**Competition robot that lifts balls and hangs discs**

**Who and why**
- A school robotics team needs one driver-operated, wheeled robot for one season's game. Students build it and repair it between matches with hand tools.
- Volume: 1 a year.

**What it must do**
- Pick up a 330 mm, 0.45 kg ball from the floor and deliver it over a goal lip 800 mm high, with the robot touching the goal.
- Take a 483 mm, 1.1 kg disc (4.8 mm thick, with a 152 mm hole) from an upright holder, and hang it on a goal. Both centres are 483 mm high; place within 15 mm.
- Grip or release a disc within 1 s, and keep hold if power fails.
- One ball or one disc at a time.
- Top speed at least 3.5 m/s. A full-throttle start must not tip the robot back.
- In a pushing match, the wheels slip before the breakers trip.

**Rules and fixed interfaces**
- Frame perimeter at most 3,048 mm; height at most 1,219 mm.
- At the start, only bumpers and fastener heads may stand outside the frame's outline.
- Bumpers: 19 x 127 mm plywood, two 63.5 mm foam rolls and a cloth cover, all below 190 mm. At least 152 mm of bumper on each side of every corner.
- Prescribed 12 V battery (181 x 77 x 167 mm), 120 A main breaker, robot controller, radio and signal lamp.

**Limits**
- At most 45 kg ready to play, so that two students can lift it.
- Battery changed within 2 minutes, without tools.
- Used indoors, on carpet.
- Parts and materials: US$3,500. The team's labour is free.

## Design

**A ball from the floor to 800 mm**

The ball sets the layout. A carriage on a mast would fit under 1,219 mm, since a ball with its underside at 800 is 1,130 high at its top. But it needs three motions: one to pull the ball in, one to lift it and one to push it out. At US$3,500 I want one motor for all three. So I let the ball roll up a fixed slope, between two pipes below it and one driven belt above it.

Lifting the ball over the front bumper would need an arm that unfolds. I leave out the middle of the front rail and bumper instead. The opening is 392 mm, which gives the ball 31 on each side. A roller across the opening has its lower edge 298 above the floor with the base leaning back, so it bites 32 into the ball's top.

The guide pipes are 1/2 in PVC at 55 degrees, 170 between centres. The ball sits between them and needs no other steering; the side panels, 420 apart, only catch strays. The flat belt runs from the roller to an idler 951 away. The ball lifts its lower span by 35 to 46, so the drums are 54 across, and at least 8 remains between the spans. The drums are crowned, because a stretched flat belt would climb a flange. The belt is welded to 2,000 on a path of about 2,077, and the idler's plates slide in slots to trim the tension.

A 550 motor with a 5:1 planetary gearbox and a 32:18 toothed belt gives 0.14 x 8.89 x 0.85 = 1.06 N m at the roller. At the drum's 27 mm radius that is 39 N; the ball's weight along the slope is 0.45 x 9.81 x sin 55 = 3.6 N. The rest is for squeezing the ball. The roller runs at up to 2,170 rpm and the belt at about 6.3 m/s. The ball rolls on fixed pipes, so it moves at a little under half of that, about 2.9 m/s without slip.

When it leaves the pipes its underside is about 600 high. Another 200 of free rise takes 2.4 m/s along the slope. That margin is thin, and the belt also presses the ball rearward. The driver therefore backs the bumper against the goal, and the belt, which runs on up to 1,095, is meant to roll the ball over the lip.

**A disc by its hole**

Suction needs a pump and a clean face. The hole is there already, so a pointed finger goes in level, swings up and lifts the disc onto sponge pads behind the rear posts. The pivot is 490 high, close to the hole's centre. With the finger upright, everything back here lies inside the frame's outline.

The disc rides on a ledge 155 from the pivot. At 59 degrees from upright it hangs at the bumper's rear face with its centre about 476 high. Level, the finger lets go.

At worst the disc asks for 1.1 x 9.81 x 0.155 = 1.7 N m, and the arms and tip add about 0.2. A car-seat type worm gearmotor is rated at 6 N m and turns at 24 rpm unloaded, so 90 degrees take at least 0.63 s. Its worm holds without current, and its own bushes carry the shaft. It can stall at 22 N m against the end stops, so the arms are 4 mm aluminium, and gussets on both faces of the rear posts keep the crossbar from twisting.

A magnet in one arm trips a switch about 3 degrees before the upright stop, and one in the other arm does so before the level stop. At 144 degrees a second that is 21 ms, about one control cycle. The motor is then cut on the stop and its count is zeroed, which is how the 59 degrees are found.

**A base that pushes**

At 35 kg the robot weighs 343 N. Two CIM motors a side at 0.7 N m each, through 10.71:1 at 90%, give 13.5 N m, or 354 N at the tread for both sides. One motor a side would give half. A single gear stage from a 14-tooth pinion would need a 150-tooth gear, 190 mm across and larger than the wheel, so there are two stages. On 152.4 mm wheels, 497 rpm is 4.0 m/s.

Six wheels, with the centre pair 2 mm low, let the robot turn on half its wheelbase. The gearbox drives the centre wheel directly and toothed belts drive the end wheels. The belts have fixed centres in reamed holes, so no tensioner is needed. The inner rail's raised tab is also the gearbox's front plate, and the output shaft has a third bearing in the outer rail.

The battery must sit at the rear, because the ball's way fills the middle. I estimate the mass centre at 150 ahead of the rear axle and 210 high, so the robot rests on its centre and rear wheels, and tips back at 150/210 = 0.7 g. The controllers ramp over 0.8 s, which is 0.5 g.

**One robot, no tooling**

For a single robot every piece comes from stock or from a file. Most brackets, rails and gussets are 2.5 mm 5052 sheet, laser-cut and folded where needed; 5052 bends without cracking. The inner rails are 3 mm. Apart from the deeper intake beam, the upper frame is 25.4 mm square 6061 tube with 1.6 mm walls, sawn, drilled and joined mostly with one size of blind rivet. Screws through tube pass through crush spacers. The conveyor's pulleys and drums, the finger's tip and the camera's wedge are sintered nylon. Gears, housings, wheels, bearings and control units are bought.

The electronics sit on a polycarbonate board that slopes under the pipes. The drive and conveyor motors have 40 A branches. The finger has 5 A, so a stall of about 10 A trips it. The signal lamp draws 1 W / 12 V = 83 mA from the controller's 120 mA lamp port. Leads pass the plastic sheets in snap bushings, and clips hold them off the ball.

The gearboxes are built on the bench, each on its inner rail. The rear rail, cross rods, posts, battery tray and braces follow, then wheels, belts and outer rails. The rear crossbars and panels come next. Electronics, finger, pipes and range sensor go in while the front is open; the intake beam, roller and belt close it. Each bumper half slides on from its side and takes six screws. The battery lifts 140 after its strap and plug are undone, which brings its bottom to 193, over the bumper's top at 183, and then it comes out to the rear.

**Against the brief**

- Perimeter: met, 2,845 mm against 3,048. Height: met, 1,190 mm against 1,219.
- Starting outline: not surely met. The intake beam's face is flush with the frame's, so a drilling error can put it outside; it must move back. On that face the range sensor would stand 13 mm ahead of the frame, so it sits under the beam, on the left front post, with its front 38 mm inside.
- Bumper build: met, 19 x 127 plywood, two 63.5 rolls and cloth. Bumper height: met, 187.2 mm against 190. The base leans back by 2 mm in 223, which lifts the front brackets by 3.2 and the cloth at the front corners by 3.7. Brackets 187 high would reach 190.2, and cloth at 186 would leave 0.3 for its pleats, so the brackets end at 184 and the cloth at 183. Corner cover: in doubt, 152.6 mm against 152 at the front opening, where the foam ends with the board; the cloth reaches 160. Foam 1 mm shorter would stop at 151.6, so boards and foam must be longer.
- Ball over the 800 mm lip: to be tested. If it fails, the belt must run faster.
- Disc height: to be tested. The disc hangs 7 mm low at 59 degrees, the base's lean onto its rear wheels takes 4 more, and each degree of overshoot adds 2.6 mm. That leaves 1.5 degrees within the 15 mm; a control cycle at full speed is 3, so the finger must slow down first. Grip or release within 1 s: the full swing takes 0.63 s at unloaded speed, but that the tip catches and frees the disc cleanly is to be tested. Hold without power: expected of the worm, to be tested under knocks.
- Speed: to be tested on carpet. 4.0 m/s is the unloaded figure, which leaves 12% for drag and the battery's sag.
- No tipping back: to be tested, since the mass centre is an estimate, still to be worked out.
- Slip before the breakers trip: to be tested. The 40 A branches hold while the tread's friction is below 354/343 = 1.03, but four of them at 40 A draw 160 A, which the 120 A main breaker stands only for a short push. If it trips first, the tread or gearing must change.
- Mass: estimated at 35 kg against 45, to be weighed.
- Battery change: no tools needed; the time is to be tested.
- Repair with hand tools: to be tried, since a drive motor's screws lie inside its gearbox.
- Prescribed parts: met, all five are on the parts list.
- Cost: not costed; the parts must be priced against US$3,500. The single ball motor, brushed drives, PVC pipe and stock tube serve it.

One hazard stays open: the finger has no guard, and at 22 N m its arms can crush a hand against the crossbars. A yellow warning sign is stuck to the lower crossbar beside the finger. A guard or torque limit must be added; neither is in the model yet. Before release, the team must make it a rule that nobody reaches in until the driver has disabled the robot and the main breaker is off.

The hub screws' heads turn only 1.85 mm from the inner rail, or 1.65 with the hub against its bearing. A held disc blocks the ball's exit, which the brief allows. The long roller shaft bows a few millimetres if a ball jams; whether its bearings stand that must be worked out.

design.py (build123d, millimetres) builds the pieces and their assembly, and ends with product, the parts list, where each made piece names the folder of its shop programs. Its other words: bodies: what moves as one, the first standing still; joins: how the copies of a body hold; joints: a tree, each at 0 in the pose drawn; stops: copies that meet at the end of a range; couples: gears, screws, belts and cables; rolls: how it runs on the floor; cables: drawn only; order: each copy with the way it comes from, and how far; show: about six seconds of the product at work; along: threaded on before the wire is fixed; yearly: how many are made in a year; spec: the ratings, loads, sizes and flows of such a product; drives: what moves each axis; tools: tool points with their payload. Part 1 of 4:

FILE: design.py
"""FRC robot: a six-wheel kit chassis, a belt elevator for 330 mm balls and a finger for 483 mm discs.

x runs across the robot, y from the intake to the rear, z up. Left is -x.
"""

from collections import defaultdict
from math import acos, atan2, cos, degrees, hypot, pi, radians, sin, tan

from build123d import *


INCH = 25.4
ON, UNDER = (Align.CENTER, Align.CENTER, Align.MIN), (Align.CENTER, Align.CENTER, Align.MAX)


def polar(length, angle, start=(0, 0)):
    return start[0] + length * cos(radians(angle)), start[1] + length * sin(radians(angle))


def both(*values):
    return [way * v for v in values for way in (-1, 1)]


def mirrored(points):
    return [(way * x, y) for x, y in points for way in (-1, 1)]


def spots(at, offsets):
    return [(at[0] + x, at[1] + y) for x, y in offsets]


def symmetric(half):
    """An outline from its right half."""
    return half + [(-x, y) for x, y in reversed(half) if x]


# ---------------------------------------------------------------- stock and standard faces
SHEET, SHEET_R = 2.5, 2.5
TUBE, WALL = INCH, 1.6  # 1 x 1 x 1/16 in tube
PIPE_D, PIPE_WALL = 21.3, 2.8  # 1/2 in schedule 40 PVC pipe
HEX, SMALL_HEX, HEX_PLAY, PRINT_PLAY = 12.7, 9.53, 0.1, 0.3  # 1/2 and 3/8 in hexagon shafts
SCREW_D, SCREW_PITCH, SCREW_HOLE, TAP_DRILL = 4.83, 0.794, 5.2, 4.05  # #10-32 UNF
BOLT_D, BOLT_PITCH, BOLT_HOLE, BOLT_L = 6.35, 1.27, 6.7, 15.9  # 1/4-20 UNC
AXLE_D, AXLE_PITCH, AXLE_HOLE, AXLE_SEAT, AXLE_L = 9.5, 1.588, 9.8, 9.55, 108  # 3/8-16 UNC; reamed seats hold the belts' centres
SCREWS = {"Short screw": 12.7, "Rail screw": 15.9, "Panel screw": 19, "Gearbox screw": 25.4, "Post screw": 38.1, "Long screw": 44.5, "Beam screw": 88.9}
WHEEL_SCREWS, FORMING_PITCH, FORMING_HOLE = {"Pulley screw": 31.8, "Hub screw": 38.1}, 1.058, 4.2  # #10-24 thread-forming screws, and the wheels' cored holes
CLINCH_HOLE, CLINCH_D, CLINCH_H, CLINCH_SHANK = 6.35, 8.7, 2, 2.2  # #10-32 self-clinching nuts
RIVET_D, RIVET_HOLE, RIVET_GRIP = 4, 4.1, SHEET + WALL  # 5/32 in blind rivets
TIE_W, TIE_T, TIE_HOLE = 4.8, 1.2, 6
BIG_BEARING, SMALL_BEARING, JOURNAL = 28.58, 22.23, 9.53  # FR8 and 1614 bearings; FR6 bearings and their bore
BIG_SEAT, SMALL_SEAT = (round(d - 0.01, 2) for d in (BIG_BEARING, SMALL_BEARING))  # press fits in metal; flanges, shoulders and spacers keep every bearing in
BIG_NYLON_SEAT, SMALL_NYLON_SEAT = (round(d - 0.04, 2) for d in (BIG_BEARING, SMALL_BEARING))
CRUSH_D, CRUSH_HOLE = 8, 8.1  # spacers that keep screws from crushing tube and twin-wall sheet
CRUSH_SPACERS = {"Tube spacer": 25, "Beam spacer": 75.8}  # 1/64 in shorter than the tubes, so that the screws clamp these
FR8_W, FR6_W, WHEEL_BEARING_W, BEARING_FLANGE = 7.9, 7.1, 9.5, 1.6
END_PLAY, SAWN_PLAY, LEAD_IN = 0.2, 0.6, 0.5  # end play beside machined faces, and where sawn lengths add up
CLIP_GROOVE, CLIP_T = 10, 1.2  # DIN 6799 size 10
WASHER_D, SMALL_WASHER_D, WASHER_T = 17, 11, 1.2
END_THREAD = 15  # depth of the tapped holes in shaft ends

# ---------------------------------------------------------------- chassis
FRAME = 14 * INCH  # half of the square frame
RAIL_TOP, RAIL_H = 133, 82.5
RAIL_BOTTOM = RAIL_TOP - RAIL_H
RAIL_END = FRAME - SHEET - SHEET_R
END_TOP, END_BOTTOM, END_FLANGE = RAIL_TOP + SHEET, RAIL_BOTTOM - SHEET, 2 * INCH
END_PITCH = INCH / 2
END_ROWS = (FRAME - END_PITCH, FRAME - 3 * END_PITCH)
STUB_L = 12.5 * END_PITCH
INNER_X, INNER_T, INNER_R, INNER_FLANGE = 9.5 * INCH, 3, 4, 22.2
CHANNEL_W = 87.5
OUTER_X = INNER_X + INNER_T + CHANNEL_W
TOP_ROW_X, BOTTOM_ROW_X, OUTER_ROW_X = INNER_X + END_PITCH, INNER_X - END_PITCH, FRAME - END_PITCH
FLANGE_HOLES = [(k + 0.5) * INCH for k in range(14)]
GEARBOX_NOTCH, RELIEF = 56, 3
TAB_TOP, TAB_TOP_W, TAB_BOTTOM = 160, 42, 35
TOP_STANDOFFS, LOW_STANDOFFS = mirrored([(103, 121)]), mirrored([(98, 88)])  # y, z: over the belts, and inside their loops
TOP_STANDOFF_D = 10  # smooth, and 4 clear of the belt's back
ROD_CORNER, ROD_FLUTE, ROD_BORE, ROD_THREAD = 7.3, 5, 5.1, 16  # fluted 1/2 in profile
SPARE_AXLES = [(273, 92, BIG_SEAT), (150, 76, AXLE_HOLE), (196, 76, AXLE_HOLE)]  # the kit's unused holes

# ---------------------------------------------------------------- wheels and belts
WHEEL_D, WHEEL_W, RIM_D, TREAD_BLOCKS = 6 * INCH, INCH, 136, 26
WHEEL_PCD, WHEEL_BORE = 47.6, 22.5
AXLE_Z, CENTRE_DROP = WHEEL_D / 2, 2
BELT_PITCH, BELT_BACK, BELT_TOOTH, PITCH_LINE = 5, 1.7, 2.1, 0.57  # HTD 5M
BELT_TEETH, BELT_W, PULLEY_TEETH = 131, 15, 42
BELT_STRETCH = 0.25  # on the centres: about 100 N in each span, which keeps the slack side straight
WHEELBASE = (BELT_TEETH - PULLEY_TEETH) * BELT_PITCH / 2 + BELT_STRETCH
PULLEY_W, PULLEY_FLANGE, PULLEY_PILOT = 18.6, 1.2, 3
PULLEY_POCKET = WHEEL_BEARING_W + PRINT_PLAY  # its bearing stops on the middle spacer
WHEEL_X = INNER_X + INNER_T + CHANNEL_W / 2
SPACER_D = 14  # axle spacers
SPACERS = {"Short spacer": (CHANNEL_W - WHEEL_W) / 2 - PULLEY_W, "Middle spacer": WHEEL_W + PULLEY_W - 2 * WHEEL_BEARING_W, "Long spacer": (CHANNEL_W - WHEEL_W) / 2}
HUB_D, HUB_T, HUB_NOSE_D, HUB_PILOT = 58, 8, 18, 7  # centre wheels' hubs
HUB_SCREW_HEAD = (9.2, 2.6)  # #10 button heads: they turn beside the inner rail, and stay clear of it when the wheel is pushed inward

# ---------------------------------------------------------------- the kit's gearbox, bought in parts; depths run outward from the inner rail's inside
MODULE, PRESSURE_ANGLE, SHIFT, BACKLASH = INCH / 20, 20, 0.3, 0.1  # 20 diametral pitch
PINION_TEETH, CLUSTER_TEETH, SECOND_TEETH, OUTPUT_TEETH = 14, 50, 16, 48
FIRST_RATIO, SECOND_RATIO = CLUSTER_TEETH / PINION_TEETH, OUTPUT_TEETH / SECOND_TEETH
CENTRES = MODULE * (PINION_TEETH + CLUSTER_TEETH) / 2
MOTOR_ANGLES = (-18, 198)
MOTOR_AT = [polar(CENTRES, a, (0, CENTRES)) for a in MOTOR_ANGLES]
CASE_DEPTH, CASE_FLOOR, CASE_WALL, EAR_T = 36, 6, 3, 12
CASE_HALF = [(0, -39), (50, -27), (54, 27), (42, 80)]
CASE_SCREWS, CASE_PEGS, PEG_D = mirrored([(33, 72), (41, -19)]), mirrored([(46, -11)]), 4
BACK_BEARING, FRONT_BEARING = -26.8, -BEARING_FLANGE  # their inner faces
OUTBOARD_BEARING = INNER_T + CHANNEL_W - BEARING_FLANGE
FIRST_STAGE, SECOND_STAGE = (-26, -16.5), (-14.6, -3)
GEAR_HUB_D, OUTPUT_HUB_D, GEAR_PLAY, GEAR_CORNER = 13.5, 18, 0.16, 0.5
MOTOR_D, MOTOR_L, MOTOR_PILOT_D, MOTOR_PILOT, MOTOR_SHAFT, MOTOR_SCREWS = 63.5, 110, 19.05, 2.5, 8, 2 * INCH  # CIM motor face
MOTOR_SEAT, MOTOR_SHAFT_L, KEY, KEY_L = 19.1, 31, 2, 14
PINION_BACK = -CASE_DEPTH + MOTOR_PILOT + 2 * END_PLAY
HUB_FACE = WHEEL_X - WHEEL_W / 2 - PULLEY_W - INNER_X
HUB_NOSE = FR8_W - BEARING_FLANGE + END_PLAY
CLIPS = (SECOND_STAGE[0] - CLIP_T, 82)
CENTRE_SPACER_L = CLIPS[1] - HUB_FACE - HUB_PILOT - 2 * END_PLAY

# ---------------------------------------------------------------- upper frame
POST_X, POST_Y = INNER_X - TUBE / 2, FRAME - END_FLANGE - TUBE / 2
POST_FACE, POST_BACK = POST_Y - TUBE / 2, POST_Y + TUBE / 2
POST_FOOT, POST_SCREWS = RAIL_BOTTOM + INNER_T + INNER_R, (72, 112)
FRAME_TOP, BEAM_TOP, BEAM_W = 1187, 413, 2 * INCH
TOP_Z, BEAM_Z, BEAM_Y = FRAME_TOP - TUBE / 2, BEAM_TOP - TUBE / 2, -POST_BACK - BEAM_W / 2
CROSSBARS_Z, CROSSBARS_APART, CROSSBAR_END = 568, 75, INNER_X - TUBE - SAWN_PLAY / 2
UPPER_Z, LOWER_Z = CROSSBARS_Z + CROSSBARS_APART / 2, CROSSBARS_Z - CROSSBARS_APART / 2
BRACE_SLOPE, BRACE_FOOT_Z, BRACE_TAIL, BRACE_RIVETS = 60, 108, 14, (30, 72)
LONG_BRACE_Z, SHORT_BRACE_Z = 365, 300  # where their centre lines meet the posts
GUSSET_RIVETS = (10, 34)
CORNER_RIVETS = [(0, 0), (29, 0), (58, 0), (0, -26), (0, -75)]
CROSSBAR_RIVETS = [(0, 0)] + [(x, y) for x in (0, 27, 49) for y in both(CROSSBARS_APART / 2)]
SLOPE, SLOPE_X, SLOPE_FOOT = 52, 54, (-332, BEAM_TOP)
SLOPE_L = (POST_FACE - SLOPE_FOOT[0] - TUBE / 2 * sin(radians(SLOPE))) / cos(radians(SLOPE))
SLOPE_SPARE_HOLES = [SLOPE_L - 2 * INCH * k for k in (1, 2, 3)]
BRACKET_W, BRACKET_LEG, BRACKET_RIVETS = 16, 32, (13, 25)
BRACKET_Y, BRACKET_Z = -POST_BACK - BRACKET_W / 2, 1170
BRACKET_HEELS = [(side * SLOPE_X + way * TUBE / 2, way) for side in (-1, 1) for way in (-1, 1)]

# ---------------------------------------------------------------- roller and conveyor
ROLLER = (-320, 325)
ROLLER_RIVETS = (295, 316, 337)
ROLLER_WHEEL_D, ROLLER_CORE_D, ROLLER_WHEEL_W = 60.3, 46, 20.3
DRUM_D, DRUM_W, DRUM_CROWN, FLAT_BELT_W, FLAT_BELT_T = 54, 29, 0.7, 19, 1.5  # the crown keeps the belt in the middle
BELT_NOTCH_W, BELT_NOTCH_DEEP, BELT_NOTCH_HIGH, BELT_NOTCH_R = 36, 16, 21, 6  # the returning belt clears the beam's rear lower edge by 8
BEARING_OUT = INNER_X + SHEET + BEARING_FLANGE
DRIVE_PULLEY_W, SHORT_BELT_W, ROLLER_TEETH, MOTOR_TEETH, PLANETARY = 16, 9, 32, 18, 5
DRIVE_PULLEY_HUB = 4
ROLLER_ENDS = (-BEARING_OUT - SAWN_PLAY, BEARING_OUT + SAWN_PLAY + DRIVE_PULLEY_W)
GEARMOTOR = polar(76.7, 28, ROLLER)  # centres for a belt of 56 teeth
GEARMOTOR_W, GEARMOTOR_PILOT = 44.5, MOTOR_PILOT_D  # it has the CIM motor's face
GEARMOTOR_SCREWS = [polar(INCH, a) for a in (45, 225)]
IDLER_ALONG, IDLER_DROP, IDLER_SCREWS, IDLER_ADJUST = SLOPE_L - 88, 30, 21, 4
IDLER_STATION = polar(IDLER_ALONG, SLOPE, SLOPE_FOOT)
IDLER = polar(IDLER_DROP, SLOPE - 90, IDLER_STATION)
IDLER_PLATE_X = SLOPE_X - TUBE / 2 - SHEET
IDLER_END = IDLER_PLATE_X - BEARING_FLANGE + FR8_W + SAWN_PLAY
SLEEVES = {"Short sleeve": IDLER_PLATE_X - BEARING_FLANGE - SAWN_PLAY - DRUM_W / 2, "Middle sleeve": 32}
SLEEVES["Long sleeve"] = BEARING_OUT - FR8_W - SAWN_PLAY - DRUM_W / 2 - 2 * ROLLER_WHEEL_W - sum(SLEEVES.values())
# a ball of 330 on the pipes is squeezed 36 under the roller, and leaves 8 or more between the belt's two spans
PIPE_X, PIPE_SLOPE, PIPE_ABOVE, PIPE_BELOW, PIPE_TAIL, TAPE_T = 85, 55, 55, 670, 27, 0.5
PIPE_SEAT = polar(PIPE_D / 2 + 0.03, PIPE_SLOPE + 90, (POST_FACE, UPPER_Z + TUBE / 2))  # over the upper crossbar's edge
PIPE_FOOT = polar(-PIPE_BELOW, PIPE_SLOPE, PIPE_SEAT)
FRONT_ROD, REAR_ROD = polar(PIPE_D / 2 + ROD_CORNER + 0.03, PIPE_SLOPE - 90, PIPE_FOOT), (199, 114)

# ---------------------------------------------------------------- side panels
PANEL_T, PANEL_SKIN, FLUTE_COUNT = 6, 0.8, 61  # twin-wall sheet, 24 in wide
FLUTE_PITCH = (2 * POST_BACK - PANEL_SKIN) / FLUTE_COUNT
PANEL_X = INNER_X - TUBE - PANEL_T
PANEL_BOTTOM, PANEL_TOP, PANEL_TOP_FRONT, PANEL_NOSE = 128, 1076, 212, 414
REAR_TIES, FRONT_TIES, BRACE_TIE = (200, 680, 1020), {-1: 272, 1: 195}, 100
LAMP, LAMP_D, LAMP_HOLE, LAMP_BASE = (186, 528), 45, 22.5, 22  # 22.5 mm panel device
LAMP_LEAD_HOLES, CAMERA_LEAD_HOLE = [(128, 520), (150, 215)], (252, 343)
BUSHINGS, BUSHING_WALL = {"Small bushing": 10, "Large bushing": 26}, 1.2  # the sizes of their holes; a USB plug passes the large one
PANEL_CLIP, PANEL_CLIP_SLOPE = (-150, 323), -34  # keeps the range sensor's lead off the ball
CONVEYOR_PLUG = (-110, 400)  # the conveyor motor's plug and socket, on the right panel

# ---------------------------------------------------------------- disc finger
PIVOT = (POST_Y, 490)
DISC_T, DISC_SQUEEZE = 4.8, 0.5  # the game's hatch panel: 483 across, with a hole of 152
FINGER_PLACE, FINGER_SWING = 59, 90  # at the first the disc hangs at the bumper's face, its centre 476 high; at the second the tip leaves its hole
WORM_CASE_W, WORM_CASE_D, WORM_ANGLE, WORM_OFFSET, WORM_OUTPUT_D, WORM_SCREWS, WORM_LUG = 28, 44, 231, 10, 24, 8, 14.5
WORM_FOOT = LOWER_Z - TUBE / 2 - PIVOT[1]
WORM_SOCKET = (-20, 5, 61)  # the middle of its mouth, across and along the motor
PAD_W, PAD_L, PAD_T = 25, 54, 12  # sponge pads behind the posts and the upper crossbar are the disc's seat
PADS_Z, PADS_X = (487, 648), 136
ARM_T, ARMS_APART, ARM_FRONT, ARM_BACK, ARM_L, TIP_L, TIP_W = 4, 29, 16, 38, 136, 187, 68
ARM_MIDDLE, ARM_HUB, ARM_HEEL = (ARM_FRONT + ARM_BACK) / 2, 23, 15
LEDGE, TIP_FACE, TIP_POINT = 155, TUBE / 2 + PAD_T + DISC_T - DISC_SQUEEZE, 4  # the disc hangs in the corner between the ledge and the face
TIP_SCREWS, BLOCK_AT = (112, 128), 72
FINGER_END = ARMS_APART / 2 + ARM_T
MAGNET_D, MAGNET_R, SWITCH_L, SWITCH_H, SWITCH_GAP = 6, 17, 22, 14, 2  # a magnet in each arm trips a limit switch under the lower crossbar
MAGNET_LAG = 15  # at its stop a magnet stands this angle short of the switch's middle, so that the edge of its field trips the switch
MAGNETS = {1: polar(MAGNET_R, 90 - MAGNET_LAG), -1: polar(MAGNET_R, 90 + FINGER_SWING + MAGNET_LAG)}  # the right one upright, the left one level
LEAD_TIE_X, LEAD_TIE_ROOM = 156, 2.5
SIGN_X, SIGN_W, SIGN_H, SIGN_T = -100, 100, 24, 0.5  # on the lower crossbar, between the left switch's tie and the gusset

# ---------------------------------------------------------------- electronics; places on the board are x and the way up its slope
BOARD_FOOT, BOARD_SLOPE, BOARD_W, BOARD_L, BOARD_T = (4, 132), 50, 406, 330, 6  # its top edge ends ahead of the battery
BEARER_L, BEARER_LEG, BEARER_DROP = 305, INCH, 20  # the board's bearers
BEARER_SIDE_HOLES, BEARER_TOP_HOLES, BOARD_SCREW_X = (45, 100, 140), (25, 120), 195
BEARER_MIDDLE = (POST_Y - BOARD_FOOT[0] - BEARER_DROP * sin(radians(BOARD_SLOPE))) / cos(radians(BOARD_SLOPE)) - BEARER_SIDE_HOLES[2]  # its last screw goes through the post
BEARER_SCREWS = [polar(BEARER_DROP, BOARD_SLOPE - 90, polar(BEARER_MIDDLE + s, BOARD_SLOPE, BOARD_FOOT)) for s in (-BEARER_SIDE_HOLES[1], -BEARER_SIDE_HOLES[0], BEARER_SIDE_HOLES[2])]
BOARD_SCREWS = mirrored([(BOARD_SCREW_X, BEARER_MIDDLE - BEARER_TOP_HOLES[1]), (BOARD_SCREW_X, BEARER_MIDDLE + BEARER_TOP_HOLES[0])])
BOARD_WIRE_HOLES = mirrored([(168, 215)])
EAR = 10
PDP_AT, PDP_SIZE, PDP_TOP, PDP_TERMINAL_X = (-18, 106), (120.6, 192.7), 30, 48
PDP_SCREWS = mirrored([(53, 89), (53, -89)])
PDP_WAYS = [62 - 21 * k for k in range(4)] + [-22 - 15 * k for k in range(4)]
PDP_BUS = (-37, 37, PDP_WAYS[0], PDP_WAYS[0] + 9.8, EAR, EAR + 3)
PDP_BREAKERS = [(way * 20, PDP_WAYS[k]) for way, k in ((1, 0), (1, 1), (1, 2), (-1, 0), (-1, 1), (1, 4))]  # the last is the finger's
RIO_AT, RIO_SIZE, RIO_THREADS = (130, 78), (143, 146, 30), mirrored([(48, 60), (48, -60)])
RIO_SCREWS, RIO_SCREW_D, RIO_SCREW_PITCH, RIO_SCREW_L = RIO_THREADS[:3], 2.84, 0.635, 12.7  # #4-40; a drive motor lies behind the fourth
RIO_PORTS = {name: (x, RIO_SIZE[1] / 2 - 8, RIO_SIZE[2]) for name, x in (("supply", -40), ("Ethernet plug", -14), ("CAN", 12), ("USB plug", 38))}
RIO_PORTS["Lamp plug"] = (-25, 8 - RIO_SIZE[1] / 2, RIO_SIZE[2])  # the roboRIO's RSL port on its lower edge: two pins at 2.54 mm, switched 12 V, 120 mA
RIO_PINS = {row: [(side * (RIO_SIZE[0] / 2 - 11), y, RIO_SIZE[2] - 1) for y in range(-45, 46, 10)] for row, side in (("DIO", -1), ("PWM", 1))}  # only the DIO row reads signals
RIO_INPUTS = {name: RIO_PINS["DIO"][pin] for name, pin in (("range", 0), ("Hall", 2), ("level", 8), ("upright", 9))}
RADIO_PORTS = {"Ethernet plug": 28, "Barrel plug": -25}  # along its upper edge
BREAKER_AT, BREAKER_SCREWS, BREAKER_STUDS, STUD_D, STUD_H = (62, 290), [(14, -29), (-14, 29)], [(14, 29), (-14, -29)], 15, 30
CONTROLLERS = {"right 1": (120, 172), "right 2": (120, 212), "conveyor": (120, 252), "finger": (120, 292), "left 1": (-120, 172), "left 2": (-120, 212)}
TIED = {  # size, places
    "Motor controller": ((63.5, 29, 19.6), list(CONTROLLERS.values())),
    "Radio": ((100, 70, 25), [(-138, 282)]),
    "Regulator": ((56, 52, 20), [(-135, 42)]),
}
PLUG_AT, PLUG_SIZE, PLUG_OVERLAP, SOCKET_SCREWS = (-45, 300), (48, 37, 16), 15, [(20, y) for y in both(9.55)]  # SB50 housing; its plug looks to the rear over the board's edge
POLE_SIZE, POLE_OVERLAP, POLE_TIE, DRIVE_PLUGS = (24.6, 15.8, 7.9), 8, 12, mirrored([(164, 150)])  # Powerpole 45 housings; the drive motors' lie under the board
PLUGS = {  # width, height (none if it is round), depth in the socket, length of the grip
    "Signal plug": (8, 2.6, 6, 8),
    "Lamp plug": (5.4, 2.6, 6, 8),
    "Ethernet plug": (11.7, 8, 7, 12),
    "USB plug": (12, 4.5, 7, 16),
    "Barrel plug": (5.5, 0, 9, 14),
    "Finger motor plug": (9, 7, 10, 10),
}
CONTACT_GRIP = 0.04
HALL_AT, HALL_SIZE, HALL_CORNER, HALL_LIFT = (-135, 112), (50, 30, 1.6), 2, 5
HALL_SCREWS, HALL_PLUGS = mirrored([(20, 0)]), [(8, -8), (8, 8)]
SENSOR_Z, SENSOR_EAR = 361, 19  # on the left front post, under the intake beam and inside the frame's outline
CAMERA_X, CAMERA_EAR, CAMERA_TILT, WEDGE_EAR, WEDGE_LIP, CAMERA_PILOT = -80, 26, 50, 43, 3, 2.3
POST_CLIPS, LEAD_LIFT = (1071, 654), 6

# ---------------------------------------------------------------- battery
BATTERY, BATTERY_X, BATTERY_POSTS, TERMINAL = (181, 77, 167), 6 * END_PITCH, mirrored([(70, 24)]), (12, 4, 10)
BATTERY_Y, BATTERY_Z, BATTERY_LIFT = POST_BACK - 2 - BATTERY[1] / 2, RAIL_BOTTOM + SHEET, 140
TRAY_FRONT, TRAY_WALL, TRAY_HALF, TRAY_FRAME_FRONT, TRAY_FRAME_BACK = 214, 95, 124, 204, 327
TRAY_FLOOR_SCREWS, TRAY_FRAME_SCREWS = 6 * END_PITCH, 9 * END_PITCH
STRAP_W = 25

# ---------------------------------------------------------------- bumper
BUMPER_Z, PLY_T, PLY_H, FOAM_D, FOAM_BORE, CLOTH, CLOTH_LIP = 117.5, 19, 127, 63.5, 22, 1, 25
PLY_IN = FRAME + 3.5  # cloth and staples leave 2 all round the frame
BUMPER_GAPS = {"front": 196, "rear": 1}  # from the middle to each half's ends
CAP_L, CAP_R, LAP = 12, 7, 10  # the cloth ends, and how far ends and corners lap over the straight covers
CREASE, CREASE_W = 2, 6  # the line where the cloth sinks between the two rolls
MOUNT_X, MOUNT_W, MOUNT_SCREWS, MOUNT_TOP, MOUNT_FOOT = 20.5 * END_PITCH, 114, 3.5 * END_PITCH, 184, 28
MOUNT_SLOT, MOUNT_SLOT_W, MOUNT_SCREW_L = 10.5, 6.5, 12.7  # the slots take up the boards' sawn lengths
MOUNT_SCREW_X, MOUNT_SCREW_V, PILOT_D = 32, 47.5, 3.3
MOUNT_HOLES = [MOUNT_X + x for x in both(MOUNT_SCREWS)]
CORNER_SCREW_V, CORNER_SCREW_L, CORNER_PILOT_D, CORNER_HOLE, CORNER_SINK = (-40, 0, 40), 50, 2.8, 4.2, 8.2
STAPLES, STAPLE_V, END_STAPLES = (110, 335), 50, (0, -40)


# ================================================================ features that many pieces share
def holes(d, depth, places):
    """Holes that go in against each place's Z."""
    with Locations(*places):
        Cylinder(d / 2, depth, align=UNDER, mode=Mode.SUBTRACT)


def holes_through(d, points, top=200):
    holes(d, 2 * top, [(x, y, top) for x, y in points])


def disc(d, z0, z1, at=(0, 0), mode=Mode.ADD):
    with Locations((*at, z0)):
        Cylinder(d / 2, z1 - z0, align=ON, mode=mode)


def block(x0, x1, y0, y1, z0, z1, mode=Mode.ADD):
    with Locations(((x0 + x1) / 2, (y0 + y1) / 2, (z0 + z1) / 2)):
        Box(abs(x1 - x0), abs(y1 - y0), abs(z1 - z0), mode=mode)


def outline(points, radius=0, plane=Plane.XY):
    with BuildSketch(plane) as shape:
        with BuildLine():
            FilletPolyline(*points, radius=radius, close=True) if radius else Polyline(*points, close=True)
        make_face()
    return shape.sketch


def rounded(w, h, radius, z=0):
    with BuildSketch(Plane.XY.offset(z)) as shape:
        RectangleRounded(w, h, radius)
    return shape.sketch


def hexagon(across_flats, z=0):
    with BuildSketch(Plane.XY.offset(z)) as shape:
        RegularPolygon(across_flats / 2, 6, major_radius=False)
    return shape.sketch


def hex_bore(across_flats, play=HEX_PLAY, corner=0):
    with BuildSketch() as section:
        RegularPolygon((across_flats + play) / 2, 6, major_radius=False)
        if corner:
            fillet(section.vertices(), corner)
    extrude(section.sketch, 150, both=True, mode=Mode.SUBTRACT)


def lead_ins(d, low=None, high=None, at=(0, 0)):
    """Chamfers the lower and the upper mouth of a bore along Z."""
    for z, way in ((low, 1), (high, -1)):
        if z is not None:
            with Locations(Plane((*at, z), z_dir=(0, 0, way))):
                Cone(d / 2 + LEAD_IN, d / 2 - LEAD_IN, 2 * LEAD_IN, align=ON, mode=Mode.SUBTRACT)


def turned(profile, mode=Mode.ADD):
    """A body of revolution about Z from its (radius, z) corners."""
    revolve(outline(profile, plane=Plane.XZ), Axis.Z, mode=mode)


def folded(middle, thickness, radii):
    """The section of a bent sheet in the YZ plane, from its middle line and inside radii."""
    with BuildSketch(Plane.YZ) as section:
        with BuildLine():
            FilletPolyline(*middle, radius=[r + thickness / 2 for r in radii])
        trace(line_width=thickness)
    return section.sketch.clean()


def angle_section(foot, upright):
    return [(foot, SHEET / 2), (SHEET / 2, SHEET / 2), (SHEET / 2, upright)], SHEET, [SHEET_R]


def tube(z0, z1, width=TUBE):
    with BuildSketch(Plane.XY.offset(z0)) as section:
        Rectangle(width, TUBE)
        Rectangle(width - 2 * WALL, TUBE - 2 * WALL, mode=Mode.SUBTRACT)
    extrude(section.sketch, z1 - z0)


def wall_holes(d, way, places, through=False, reach=TUBE / 2):
    """Holes in the wall of a tube that faces way; a place is z, or (z, offset across the wall)."""
    places = [s if isinstance(s, tuple) else (s, 0) for s in places]
    across_wall = Vector(abs(way[1]), abs(way[0]), 0)
    holes(d, 2 * reach if through else WALL, [Plane(Vector(*way) * reach + across_wall * off + (0, 0, z), z_dir=(*way, 0)) for z, off in places])


def tapped_ends(z0, z1):
    """A blind #10-32 hole in each end of a bar along Z."""
    core = TAP_DRILL / 2
    steps = [(0, 0), (SCREW_D / 2, 0), (SCREW_D / 2, END_THREAD - 2), (core, END_THREAD - 2), (core, END_THREAD), (0, END_THREAD + 0.6 * core)]
    for end, way in ((z0, 1), (z1, -1)):
        turned([(r, end + way * depth) for r, depth in steps], Mode.SUBTRACT)


def plug_section(piece, grow=0):
    """A cut corner keys a plug."""
    w, h = (v / 2 + grow for v in PLUGS[piece][:2])
    with BuildSketch() as section:
        Polygon((-w, -h), (w, -h), (w, h - 1), (w - 1, h), (-w, h), align=None) if PLUGS[piece][1] else Circle(w)
    return section.sketch


def sockets(piece, places):
    """Sockets for a plug, which go in against each place's Z."""
    for place in places:
        extrude(place * plug_section(piece), -PLUGS[piece][2], mode=Mode.SUBTRACT)


# middle line, thickness and inside radii of each bent section
SECTIONS = {
    "inner rail": ([(RAIL_BOTTOM + INNER_T / 2, INNER_T - INNER_FLANGE - INNER_T), (RAIL_BOTTOM + INNER_T / 2, INNER_T / 2), (RAIL_TOP - INNER_T / 2, INNER_T / 2), (RAIL_TOP - INNER_T / 2, INNER_FLANGE)], INNER_T, [INNER_R] * 2),
    "outer rail": ([(RAIL_BOTTOM + SHEET / 2, FRAME - OUTER_X), (RAIL_BOTTOM + SHEET / 2, SHEET / 2), (RAIL_TOP - SHEET / 2, SHEET / 2), (RAIL_TOP - SHEET / 2, FRAME - OUTER_X)], SHEET, [SHEET_R] * 2),
    "end rail": ([(-(RAIL_H + SHEET) / 2, END_FLANGE), (-(RAIL_H + SHEET) / 2, SHEET / 2), ((RAIL_H + SHEET) / 2, SHEET / 2), ((RAIL_H + SHEET) / 2, END_FLANGE)], SHEET, [SHEET_R] * 2),
    "rail bracket": angle_section(BRACKET_LEG, BRACKET_LEG),
    "bearer": angle_section(BEARER_LEG, BEARER_LEG),
    "bumper bracket": angle_section(MOUNT_FOOT, MOUNT_TOP - END_TOP),
    "battery floor": (symmetric([(TRAY_HALF, RAIL_TOP - SHEET / 2), (TRAY_WALL, RAIL_TOP - SHEET / 2), (TRAY_WALL, RAIL_BOTTOM + SHEET / 2)])[::-1], SHEET, [SHEET_R] * 4),
}
CLOTH_OUT, CLOTH_TOP = PLY_T + FOAM_D + CLOTH / 2, (PLY_H + CLOTH) / 2
CLOTH_FACE = [(CLOTH_OUT, -CLOTH_TOP), (CLOTH_OUT, -CREASE_W / 2), (CLOTH_OUT - CREASE, 0), (CLOTH_OUT, CREASE_W / 2), (CLOTH_OUT, CLOTH_TOP)]
CLOTH_RADII = [FOAM_D / 2, CLOTH, CLOTH, CLOTH, FOAM_D / 2]
SECTIONS["cover"] = ([(-CLOTH / 2, CLOTH_LIP - PLY_H / 2), (-CLOTH / 2, -CLOTH_TOP), *CLOTH_FACE, (-CLOTH / 2, CLOTH_TOP), (-CLOTH / 2, PLY_H / 2 - CLOTH_LIP)], CLOTH, [CLOTH, *CLOTH_RADII, CLOTH])


# ================================================================ chassis
def brace_foot(top_z):
    """How far a brace's foot screw lies from its post along the brace, and the screw's y."""
    along = (top_z - BRACE_FOOT_Z) / sin(radians(BRACE_SLOPE))
    return along, POST_FACE - along * cos(radians(BRACE_SLOPE))


def make_inner_rail():
    """A Z section; its middle tab is the gearbox's front plate. Both ends are alike, so one piece serves both sides."""
    low, high = RAIL_BOTTOM + INNER_T + INNER_R + 2, RAIL_TOP - INNER_T - INNER_R - 2
    tab = GEARBOX_NOTCH - RELIEF
    with BuildPart() as rail:
        extrude(folded(*SECTIONS["inner rail"]), RAIL_END, both=True)
        block(-GEARBOX_NOTCH, GEARBOX_NOTCH, 0, low, -50, 50, Mode.SUBTRACT)
        block(-GEARBOX_NOTCH, GEARBOX_NOTCH, high, TAB_TOP, -50, 50, Mode.SUBTRACT)
        extrude(outline(symmetric([(12, TAB_BOTTOM), (tab, 47), (tab, 128), (TAB_TOP_W, TAB_TOP)]), 4), INNER_T)
        holes_through(BIG_SEAT, [(0, AXLE_Z)])
        holes_through(SMALL_SEAT, [(0, AXLE_Z + CENTRES)])
        first, second = spots((0, AXLE_Z), CASE_PEGS)
        holes_through(PEG_D + PRINT_PLAY, [first])
        with BuildSketch():
            with Locations(second):
                SlotCenterToCenter(2, PEG_D + PRINT_PLAY)
        extrude(amount=INNER_T, mode=Mode.SUBTRACT)
        holes_through(AXLE_SEAT, mirrored([(WHEELBASE, AXLE_Z + CENTRE_DROP)]))
        holes_through(BOLT_HOLE, LOW_STANDOFFS + mirrored([FRONT_ROD, REAR_ROD]))
        feet = [(brace_foot(z)[1], BRACE_FOOT_Z) for z in (LONG_BRACE_Z, SHORT_BRACE_Z)] + [(POST_Y, z) for z in POST_SCREWS]
        holes_through(SCREW_HOLE, [(x, AXLE_Z + y) for x, y in CASE_SCREWS] + mirrored(feet) + TOP_STANDOFFS)
        for z, row in ((RAIL_TOP, TOP_ROW_X), (RAIL_BOTTOM + INNER_T, BOTTOM_ROW_X)):
            holes(SCREW_HOLE, INNER_T, [Plane((x, z, row - INNER_X), z_dir=(0, 1, 0)) for x in both(*FLANGE_HOLES) if abs(x) > GEARBOX_NOTCH])
    return rail.part


def make_outer_rail():
    with BuildPart() as rail:
        extrude(folded(*SECTIONS["outer rail"]), RAIL_END, both=True)
        holes_through(SMALL_SEAT, [(0, AXLE_Z)])
        holes_through(AXLE_SEAT, mirrored([(WHEELBASE, AXLE_Z + CENTRE_DROP)]))
        holes_through(BOLT_HOLE, LOW_STANDOFFS)
        holes_through(SCREW_HOLE, TOP_STANDOFFS)
        for y, z, d in SPARE_AXLES:
            holes_through(d, mirrored([(y, z)]))
        row = [x for x in FLANGE_HOLES if abs(x - MOUNT_SCREWS) > END_PITCH]
        for d, depth, along in ((SCREW_HOLE, RAIL_H, row), (CLINCH_HOLE, SHEET, [MOUNT_SCREWS])):
            holes(d, depth, [Plane((x, RAIL_TOP, OUTER_ROW_X - OUTER_X), z_dir=(0, 1, 0)) for x in both(*along)])
    return rail.part


def end_rail(length):
    """A channel with two rows of holes in each flange; X starts at the frame's corner."""
    with BuildPart() as rail:
        extrude(folded(*SECTIONS["end rail"]), length, dir=(1, 0, 0))
        grid = [(k * END_PITCH, FRAME - row) for k in range(1, int(length / END_PITCH - 0.1) + 1) for row in END_ROWS]
        holes(SCREW_HOLE, 2 * RAIL_H, [Plane((x, RAIL_H, z), z_dir=(0, 1, 0)) for x, z in grid])
        nuts = [FRAME + x for x in both(*MOUNT_HOLES) if FRAME + x < length]  # in both flanges, so that it fits either way up
        holes(CLINCH_HOLE, 2 * RAIL_H, [Plane((x, RAIL_H, FRAME - END_ROWS[0]), z_dir=(0, 1, 0)) for x in nuts])
    return rail.part


def make_rear_rail():
    return end_rail(2 * FRAME)


def make_front_stub():
    return end_rail(STUB_L)


ROD_OUTLINE = [polar(r, 60 * k + a) for k in range(6) for r, a in ((ROD_CORNER, 0), (6.7, 11), (ROD_FLUTE, 24), (ROD_FLUTE, 36), (6.7, 49))]


def fluted_rod(length):
    with BuildPart() as rod:
        extrude(outline(ROD_OUTLINE), length)
        disc(ROD_BORE, 0, length, mode=Mode.SUBTRACT)
        holes(BOLT_D, ROD_THREAD, [(0, 0, ROD_THREAD), (0, 0, length)])
    return rod.part


def make_standoff():
    return fluted_rod(CHANNEL_W)


def make_top_standoff():
    with BuildPart() as rod:
        turned([(0, 0), *chamfered(TOP_STANDOFF_D, 0, CHANNEL_W), (0, CHANNEL_W)])
        tapped_ends(0, CHANNEL_W)
    return rod.part


def make_cross_rod():
    return fluted_rod(2 * INNER_X)


# ================================================================ wheels
def pulley_radius(teeth):
    return teeth * BELT_PITCH / (2 * pi) - PITCH_LINE


def toothed_rim(teeth, z0, z1):
    """An HTD 5M rim between two flanges."""
    tip = pulley_radius(teeth)
    with BuildSketch(Plane.XY.offset(z0)) as rim:
        Circle(tip)
        with PolarLocations(tip + 0.3, teeth):
            SlotOverall(5, 3.2, mode=Mode.SUBTRACT)
    extrude(rim.sketch, z1 - z0)
    for z in (z0, z1 - PULLEY_FLANGE):
        disc(2 * tip + 5, z, z + PULLEY_FLANGE)


WHEEL_HOLES = [polar(WHEEL_PCD / 2, 60 * k) for k in range(6)]


def make_wheel_pulley():
    """Its pilot centres it in the wheel; its pocket takes a bearing or the hub."""
    pilot = (BIG_SEAT - PRINT_PLAY) / 2
    with BuildPart() as pulley:
        toothed_rim(PULLEY_TEETH, 0, PULLEY_W)
        turned([(0, 0), (pilot, 0), (pilot, LEAD_IN - PULLEY_PILOT), (pilot - LEAD_IN, -PULLEY_PILOT), (0, -PULLEY_PILOT)])
        seat, floor = BIG_NYLON_SEAT / 2, PULLEY_W - PULLEY_POCKET
        turned([(0, -PULLEY_PILOT), (WHEEL_BORE / 2, -PULLEY_PILOT), (WHEEL_BORE / 2, floor), (seat, floor), (seat, PULLEY_W - LEAD_IN), (seat + LEAD_IN, PULLEY_W), (0, PULLEY_W)], Mode.SUBTRACT)
        holes_through(SCREW_HOLE, WHEEL_HOLES)
    return pulley.part


def make_wheel():
    with BuildPart() as wheel:
        half, rim = WHEEL_W / 2, RIM_D / 2
        side = [(WHEEL_BORE / 2, half - WHEEL_BEARING_W), (BIG_SEAT / 2, half - WHEEL_BEARING_W), (BIG_SEAT / 2, half), (29, half), (31, 1.5), (rim - 5, 1.5), (rim - 3.5, half), (rim, half)]
        turned(side + [(r, -z) for r, z in reversed(side)])
        with PolarLocations(47, 6):
            Box(38, 3, WHEEL_W - 4)
        holes_through(24, [polar(47, 30 + 60 * k) for k in range(6)])
        holes_through(FORMING_HOLE, WHEEL_HOLES)
    return wheel.part


def make_tread():
    """Two rows of blocks, half a pitch apart."""
    with BuildPart() as tread:
        disc(WHEEL_D, -WHEEL_W / 2, WHEEL_W / 2)
        for row in (-1, 1):
            with Locations((0, 0, row * WHEEL_W * 0.3)):
                with PolarLocations(WHEEL_D / 2, TREAD_BLOCKS, start_angle=row * 90 / TREAD_BLOCKS):
                    Box(4, 6.5, WHEEL_W * 0.56, mode=Mode.SUBTRACT)
        holes_through(RIM_D, [(0, 0)])
    return tread.part


def hub_profile():
    face, pilot, end = HUB_FACE - HUB_NOSE, BIG_SEAT / 2 - 0.1, HUB_FACE - HUB_NOSE + HUB_PILOT
    rim, c = HUB_D / 2, LEAD_IN
    return [(HUB_NOSE_D / 2, 0), (HUB_NOSE_D / 2, face - HUB_T), (rim - c, face - HUB_T), (rim, face - HUB_T + c), (rim, face - c), (rim - c, face), (pilot, face), (pilot, end - c), (pilot - c, end)]


def make_wheel_hub():
    with BuildPart() as hub:
        profile = hub_profile()
        turned([(0, 0), *profile, (0, profile[-1][1])])
        hex_bore(HEX)
        lead_ins(HEX, 0, profile[-1][1])
        holes_through(SCREW_HOLE, WHEEL_HOLES)
    return hub.part


def chamfered(d, z0, z1, c=LEAD_IN):
    return [(d / 2 - c, z0), (d / 2, z0 + c), (d / 2, z1 - c), (d / 2 - c, z1)]


def spacer(length):
    with BuildPart() as bush:
        turned([(AXLE_HOLE / 2, 0), *chamfered(SPACER_D, 0, length), (AXLE_HOLE / 2, length)])
        lead_ins(AXLE_HOLE, 0, length)
    return bush.part


def make_short_spacer():
    return spacer(SPACERS["Short spacer"])


def make_middle_spacer():
    return spacer(SPACERS["Middle spacer"])


def make_long_spacer():
    return spacer(SPACERS["Long spacer"])


def make_centre_spacer():
    """Lies between the hub and the shaft's outer clip."""
    return pipe(CENTRE_SPACER_L)


def belt(first, second, centres, width, back, toothed=True):
    """A closed belt on wheels of two radii, the first at the origin and the second along X; teeth are drawn on its free spans."""
    lean = degrees(acos((first - second) / centres))
    with BuildPart() as band:
        for grow, mode in ((back, Mode.ADD), (0, Mode.SUBTRACT)):
            a, b = polar(first + grow, lean), polar(second + grow, lean, (centres, 0))
            with BuildSketch() as loop:
                with BuildLine():
                    Line(a, b)
                    ThreePointArc(b, (centres + second + grow, 0), (b[0], -b[1]))
                    Line((b[0], -b[1]), (a[0], -a[1]))
                    ThreePointArc((a[0], -a[1]), (-first - grow, 0), a)
                make_face()
            extrude(loop.sketch, width / 2, both=True, mode=mode)
        if toothed:
            teeth = [polar(s, lean - 90, polar(first - BELT_TOOTH + 1.5, lean)) for s in range(15, int(centres) - 13, BELT_PITCH)]
            with Locations([(x, way * y) for x, y in teeth for way in (-1, 1)]):
                Cylinder(1.5, width)
    return band.part


def make_drive_belt():
    tip = pulley_radius(PULLEY_TEETH)
    return belt(tip, tip, hypot(WHEELBASE, CENTRE_DROP), BELT_W, BELT_BACK)


# ================================================================ gearbox
def gear_radius(teeth, shift):
    return MODULE * (teeth / 2 + 1 + shift)


def gear_outline(teeth, shift, z):
    """Involute teeth; one stands on X."""
    pitch, alpha = MODULE * teeth / 2, radians(PRESSURE_ANGLE)
    base, tip, root = pitch * cos(alpha), gear_radius(teeth, shift), pitch - MODULE * (1.25 - shift)
    at_pitch = (MODULE * (pi / 2 + 2 * shift * tan(alpha)) - BACKLASH) / (2 * pitch)

    def half(r):
        roll = acos(min(base / r, 1))
        return degrees(at_pitch + tan(alpha) - alpha - tan(roll) + roll)

    start = max(base, root + 0.3 * MODULE)
    radii = [start + (tip - start) * (k / 4) ** 1.5 for k in range(5)]
    gap = 180 / teeth
    with BuildLine() as tooth:
        for way in (-1, 1):
            Spline([polar(r, way * half(r)) for r in radii])
        ThreePointArc(polar(tip, -half(tip)), (tip, 0), polar(tip, half(tip)))
        ThreePointArc(polar(start, half(start)), polar(root, gap), polar(start, 2 * gap - half(start)))
    return Face(Wire([Pos(0, 0, z) * Rot(0, 0, 2 * gap * k) * edge for k in range(teeth) for edge in tooth.edges()]))


# teeth, shift, toothed width, hub diameter, the hub's length, and the shaft's size
GEARS = {
    "motor pinion": (PINION_TEETH, SHIFT, FIRST_STAGE, GEAR_HUB_D, (PINION_BACK, FIRST_STAGE[1]), MOTOR_SHAFT),
    "cluster gear": (CLUSTER_TEETH, -SHIFT, FIRST_STAGE, GEAR_HUB_D, (BACK_BEARING + END_PLAY, SECOND_STAGE[0] - 0.5), SMALL_HEX),
    "cluster pinion": (SECOND_TEETH, SHIFT, SECOND_STAGE, GEAR_HUB_D, (SECOND_STAGE[0] - 0.5, FRONT_BEARING - END_PLAY), SMALL_HEX),
    "output gear": (OUTPUT_TEETH, -SHIFT, SECOND_STAGE, OUTPUT_HUB_D, (SECOND_STAGE[0], FRONT_BEARING - END_PLAY), HEX),
}


def spur_gear(name):
    teeth, shift, (z0, z1), hub_d, hub, shaft = GEARS[name]
    extrude(gear_outline(teeth, shift, z0), z1 - z0, dir=(0, 0, 1))
    disc(hub_d, *hub)
    if shaft == MOTOR_SHAFT:
        holes_through(shaft, [(0, 0)])
    else:
        hex_bore(shaft, GEAR_PLAY, GEAR_CORNER)
    lead_ins(shaft, *hub)


def make_motor_pinion():
    with BuildPart() as gear:
        spur_gear("motor pinion")
        block(0, MOTOR_SHAFT / 2 + KEY / 2, -KEY / 2, KEY / 2, -50, 0, Mode.SUBTRACT)
    return gear.part


def make_cluster_gear():
    with BuildPart() as gear:
        spur_gear("cluster gear")
    return gear.part


def make_cluster_pinion():
    with BuildPart() as gear:
        spur_gear("cluster pinion")
    return gear.part


def make_output_gear():
    with BuildPart() as gear:
        spur_gear("output gear")
    return gear.part


def journal_profile(across_flats, shoulders):
    """The turned envelope of a hexagon shaft with a bearing journal at each end."""
    (z0, z1), r, corner, c = shoulders, JOURNAL / 2 - 0.01, across_flats / 2 / cos(radians(30)) + 0.1, LEAD_IN
    z0, z1, length, face = z0 + SAWN_PLAY / 2, z1 - SAWN_PLAY / 2, FR6_W, across_flats / 2 + 0.3
    ramp = corner - face
    return [(r - c, z0 - length), (r, z0 - length + c), (r, z0), (face, z0), (corner, z0 + ramp), (corner, z1 - ramp), (face, z1), (r, z1), (r, z1 + length - c), (r - c, z1 + length)]


def hex_shaft(across_flats, profile):
    z0, z1 = profile[0][1], profile[-1][1]
    extrude(hexagon(across_flats, z0), z1 - z0)
    turned([(0, z0), *profile, (0, z1)], Mode.INTERSECT)


CLUSTER_PROFILE = journal_profile(SMALL_HEX, (BACK_BEARING, FRONT_BEARING))
OUTPUT_PROFILE = journal_profile(HEX, (BACK_BEARING, OUTBOARD_BEARING))
CLIP_W = CLIP_T + 0.05


def make_cluster_shaft():
    with BuildPart() as shaft:
        hex_shaft(SMALL_HEX, CLUSTER_PROFILE)
    return shaft.part


def make_output_shaft():
    with BuildPart() as shaft:
        hex_shaft(HEX, OUTPUT_PROFILE)
        for z in CLIPS:
            turned([(CLIP_GROOVE / 2, z), (HEX, z), (HEX, z + CLIP_W), (CLIP_GROOVE / 2, z + CLIP_W)], Mode.SUBTRACT)
    return shaft.part

def make_gearbox_housing():
    """The kit's moulding: an open case with four ears and cooling ribs."""
    back, floor, w = -CASE_DEPTH, CASE_FLOOR - CASE_DEPTH, CASE_WALL
    room = [(0, -36), (32, -28.3), (32, -7), (48.4, -7), (51, 27), (43, 63), (25, 63), (25, 80 - w)]
    with BuildPart() as case:
        extrude(outline(symmetric(CASE_HALF), 6, Plane.XY.offset(back)), CASE_DEPTH)
        for way in (-1, 1):
            for y, reach in ((-18, 66), (-6, 72), (6, 72), (18, 66)):
                block(way * 48, way * reach, MOTOR_AT[0][1] + y - 2, MOTOR_AT[0][1] + y + 2, back, -EAR_T)
            block(way * 34, way * 60, -10, -45, back, -EAR_T, Mode.SUBTRACT)
            block(way * 27, way * 60, 65, 85, back, -EAR_T, Mode.SUBTRACT)
        extrude(outline(symmetric(room), 3, Plane.XY.offset(floor)), CASE_DEPTH, mode=Mode.SUBTRACT)
        boss = BACK_BEARING - BEARING_FLANGE
        for y in (0, CENTRES):
            disc(30, floor, boss, (0, y))
            holes_through(SMALL_NYLON_SEAT, [(0, y)])
            lead_ins(SMALL_NYLON_SEAT, high=boss, at=(0, y))
        for at in CASE_PEGS:
            disc(PEG_D, 0, INNER_T - LEAD_IN, at)
        chamfer(case.edges().group_by(Axis.Z)[-1], LEAD_IN)
        for at in MOTOR_AT:
            holes_through(MOTOR_SEAT, [at])
            lead_ins(MOTOR_SEAT, low=back, at=at)
        holes_through(SCREW_HOLE, CASE_SCREWS + [(x, y + dy) for x, y in MOTOR_AT for dy in both(MOTOR_SCREWS / 2)])
    return case.part


def make_drive_motor():
    r = MOTOR_D / 2
    with BuildPart() as motor:
        turned([(0, -20), (MOTOR_SHAFT / 2 + 0.05, -20), (MOTOR_SHAFT / 2 + 0.05, MOTOR_PILOT), (MOTOR_PILOT_D / 2, MOTOR_PILOT), (MOTOR_PILOT_D / 2, 0), (r, 0), (r, -6), (r - 0.6, -6), (r - 0.6, -7), (r, -7),
                (r, 9 - MOTOR_L), (r - 1, 8 - MOTOR_L), (r - 1, 4 - MOTOR_L), (r - 3, 2 - MOTOR_L), (10, 2 - MOTOR_L), (9, -MOTOR_L), (0, -MOTOR_L)])
        holes(SCREW_D, 10, [(0, y, 0) for y in both(MOTOR_SCREWS / 2)])
        for x in both(24):
            disc(7, -MOTOR_L, 2 - MOTOR_L, (x, 0))
    return motor.part


KEY_AT = PINION_BACK + CASE_DEPTH + 1


def make_drive_motor_rotor():
    with BuildPart() as rotor:
        turned([(0, -19.9), *chamfered(MOTOR_SHAFT - 0.02, -19.9, MOTOR_SHAFT_L), (0, MOTOR_SHAFT_L)])
        block(MOTOR_SHAFT / 2 - KEY / 2, MOTOR_SHAFT, -KEY / 2, KEY / 2, KEY_AT, KEY_AT + KEY_L, Mode.SUBTRACT)
    return rotor.part


def make_key():
    with BuildPart() as key:
        block(MOTOR_SHAFT / 2 - KEY / 2, MOTOR_SHAFT / 2 + KEY / 2, -KEY / 2, KEY / 2, KEY_AT, KEY_AT + KEY_L)
    return key.part


def ring(outside, inside, height, z=0):
    with BuildPart() as part:
        disc(outside, z, z + height)
        holes_through(inside, [(0, 0)])
    return part.part


def make_clip():
    with BuildPart() as clip:
        disc(20, 0, CLIP_T)
        holes_through(CLIP_GROOVE, [(0, 0)])
        extrude(outline([(0, -4.2), (3, -4.2), (11, -6), (11, 6), (3, 4.2), (0, 4.2)]), CLIP_T, mode=Mode.SUBTRACT)
    return clip.part


def outer_ring(seat, inner_d, width, flange_d=0):
    """A bearing's outer ring and shields; the flange's seating face is z = 0."""
    z0 = -BEARING_FLANGE if flange_d else 0
    race, shield = seat / 2 - 2, inner_d / 2 + 0.05
    with BuildPart() as bearing:
        turned([(shield, z0 + 0.4), (race, z0 + 0.4), (race, z0), (seat / 2, z0), (seat / 2, z0 + width - 0.3), (seat / 2 - 0.3, z0 + width), (race, z0 + width), (race, z0 + width - 0.4), (shield, z0 + width - 0.4)])
        if flange_d:
            turned([(race, z0), (flange_d / 2, z0), (flange_d / 2, 0), (race, 0)])
    return bearing.part


def hex_ring(outside, z0, z1):
    with BuildPart() as part:
        disc(outside, z0, z1)
        hex_bore(HEX)
    return part.part


# ================================================================ upper frame
def make_rear_post():
    with BuildPart() as post:
        tube(POST_FOOT, TOP_Z - TUBE / 2)
        wall_holes(CRUSH_HOLE, (1, 0), [*POST_SCREWS, (BEARER_SCREWS[2][1], BEARER_SCREWS[2][0] - POST_Y)], through=True)
        wall_holes(RIVET_HOLE, (1, 0), [SHORT_BRACE_Z + z for z in GUSSET_RIVETS], through=True)
        wall_holes(RIVET_HOLE, (0, -1), [TOP_Z + z for x, z in CORNER_RIVETS if z])
        wall_holes(RIVET_HOLE, (0, -1), [CROSSBARS_Z + z for x, z in CROSSBAR_RIVETS if not x], through=True)
    return post.part


def make_front_post():
    with BuildPart() as post:
        tube(POST_FOOT, BEAM_TOP)
        wall_holes(CRUSH_HOLE, (1, 0), POST_SCREWS, through=True)
        wall_holes(RIVET_HOLE, (1, 0), [*ROLLER_RIVETS, *(LONG_BRACE_Z + z for z in GUSSET_RIVETS)], through=True)
        wall_holes(RIVET_HOLE, (0, -1), [SENSOR_Z + z for z in both(SENSOR_EAR)])  # the posts are alike; only the left one carries the range sensor
        wall_holes(CRUSH_HOLE, (0, 1), [BEAM_Z], through=True)
    return post.part


BRACKET_RIVET_X = [heel + way * r for heel, way in BRACKET_HEELS for r in BRACKET_RIVETS]


def make_top_crossbar():
    with BuildPart() as bar:
        tube(-INNER_X, INNER_X)
        wall_holes(RIVET_HOLE, (-1, 0), both(*(POST_X - x for x, z in CORNER_RIVETS if not z)) + [(x, BRACKET_Z - TOP_Z) for x in BRACKET_RIVET_X])
        wall_holes(RIVET_HOLE, (1, 0), [CAMERA_X + x for x in both(WEDGE_EAR)])
    return bar.part


CROSSBAR_RIVET_X = both(*(POST_X - x for x, z in CROSSBAR_RIVETS if x and z > 0))


def crossbar():
    tube(-CROSSBAR_END, CROSSBAR_END)
    wall_holes(RIVET_HOLE, (-1, 0), CROSSBAR_RIVET_X, through=True)


def make_upper_crossbar():
    with BuildPart() as bar:
        crossbar()
    return bar.part


def make_lower_crossbar():
    with BuildPart() as bar:
        crossbar()
        wall_holes(RIVET_HOLE, (-1, 0), [k * INCH for k in range(-4, 5) if k])
        wall_holes(CRUSH_HOLE, (1, 0), both(WORM_SCREWS), through=True)
    return bar.part


def make_intake_beam():
    with BuildPart() as beam:
        tube(-INNER_X, INNER_X, BEAM_W)
        wall_holes(CRUSH_HOLE, (1, 0), both(POST_X), through=True, reach=BEAM_W / 2)
        wall_holes(RIVET_HOLE, (0, 1), [(x, BRACKET_Y - BEAM_Y) for x in BRACKET_RIVET_X])
        with BuildSketch(Plane.YZ.offset(BEAM_W / 2)):
            with Locations((-TUBE / 2, 0)):
                RectangleRounded(2 * BELT_NOTCH_HIGH, BELT_NOTCH_W, BELT_NOTCH_R)
        extrude(amount=-BELT_NOTCH_DEEP, mode=Mode.SUBTRACT)
    return beam.part


def mitre(angle):
    """Cuts a tube's start at the origin, leaning toward +Y."""
    split(bisect_by=Plane((0, 0, 0), z_dir=(0, -sin(radians(angle)), cos(radians(angle)))))


def on_slope(y, z):
    """A place on the side of a conveyor rail: along it, and below its centre line."""
    dy, dz, a = y - SLOPE_FOOT[0], z - SLOPE_FOOT[1], radians(SLOPE)
    return dy * cos(a) + dz * sin(a), dy * sin(a) - dz * cos(a)


def make_conveyor_rail():
    with BuildPart() as rail:
        tube(-TUBE, SLOPE_L)
        mitre(90 - SLOPE)
        wall_holes(RIVET_HOLE, (1, 0), [on_slope(BRACKET_Y, BEAM_TOP + r) for r in BRACKET_RIVETS] + [on_slope(POST_FACE - r, BRACKET_Z) for r in BRACKET_RIVETS], through=True)
        wall_holes(CRUSH_HOLE, (1, 0), [IDLER_ALONG + s for s in both(IDLER_SCREWS)], through=True)
        wall_holes(RIVET_HOLE, (0, -1), SLOPE_SPARE_HOLES)
    return rail.part


def brace(top_z):
    foot = brace_foot(top_z)[0]
    with BuildPart() as strut:
        tube(-TUBE, foot + BRACE_TAIL)
        mitre(BRACE_SLOPE)
        wall_holes(RIVET_HOLE, (1, 0), BRACE_RIVETS, through=True)
        wall_holes(CRUSH_HOLE, (1, 0), [foot], through=True)
    return strut.part


def make_long_brace():
    return brace(LONG_BRACE_Z)


def make_short_brace():
    return brace(SHORT_BRACE_Z)


def plate(points, rivets, radius=3):
    extrude(outline(points, radius), SHEET, dir=(0, 0, 1))
    holes_through(RIVET_HOLE, rivets)


def make_corner_gusset():
    edge = TUBE / 2
    with BuildPart() as gusset:
        plate([(-edge, edge), (66, edge), (66, -11), (10, -87), (-edge, -87)], CORNER_RIVETS)
    return gusset.part


def make_crossbar_gusset():
    edge, inside = TUBE / 2, (CROSSBARS_APART - TUBE) / 2
    half = [(-edge, inside + TUBE), (60, inside + TUBE), (60, inside), (22, inside), (edge, inside - 9)]
    with BuildPart() as gusset:
        plate(half + [(x, -y) for x, y in reversed(half)], CROSSBAR_RIVETS)
    return gusset.part


BRACE_GUSSET_RIVETS = [(-TUBE / 2, z) for z in GUSSET_RIVETS] + [polar(s, -BRACE_SLOPE) for s in BRACE_RIVETS]


def make_brace_gusset():
    end = polar(88, -BRACE_SLOPE)
    with BuildPart() as gusset:
        plate([(-TUBE, 46), (6, 46), polar(TUBE / 2, 90 - BRACE_SLOPE, end), polar(-TUBE / 2, 90 - BRACE_SLOPE, end), (-15, 0), (-TUBE, 0)], BRACE_GUSSET_RIVETS)
    return gusset.part


def make_rail_bracket():
    with BuildPart() as bracket:
        extrude(folded(*SECTIONS["rail bracket"]), BRACKET_W / 2, both=True)
        holes(RIVET_HOLE, SHEET, RAIL_BRACKET_RIVETS)
    return bracket.part


RAIL_BRACKET_RIVETS = [Pos(0, r, SHEET) for r in BRACKET_RIVETS] + [Pos(0, SHEET, r) * Rot(-90, 0, 0) for r in BRACKET_RIVETS]


# ================================================================ roller and conveyor; the plates' origin is the roller's axis
def from_roller(y, z):
    return y - ROLLER[0], z - ROLLER[1]


ROLLER_PLATE_RIVETS = [from_roller(-POST_Y, z) for z in ROLLER_RIVETS]
MOTOR_PLATE_RIVETS = ROLLER_PLATE_RIVETS + [from_roller(*polar(s, -BRACE_SLOPE, (-POST_FACE, SHORT_BRACE_Z))) for s in BRACE_RIVETS]
PLATE_NOSE = [(15, -41), (-21, -14), (-21, 14), (15, 36)]
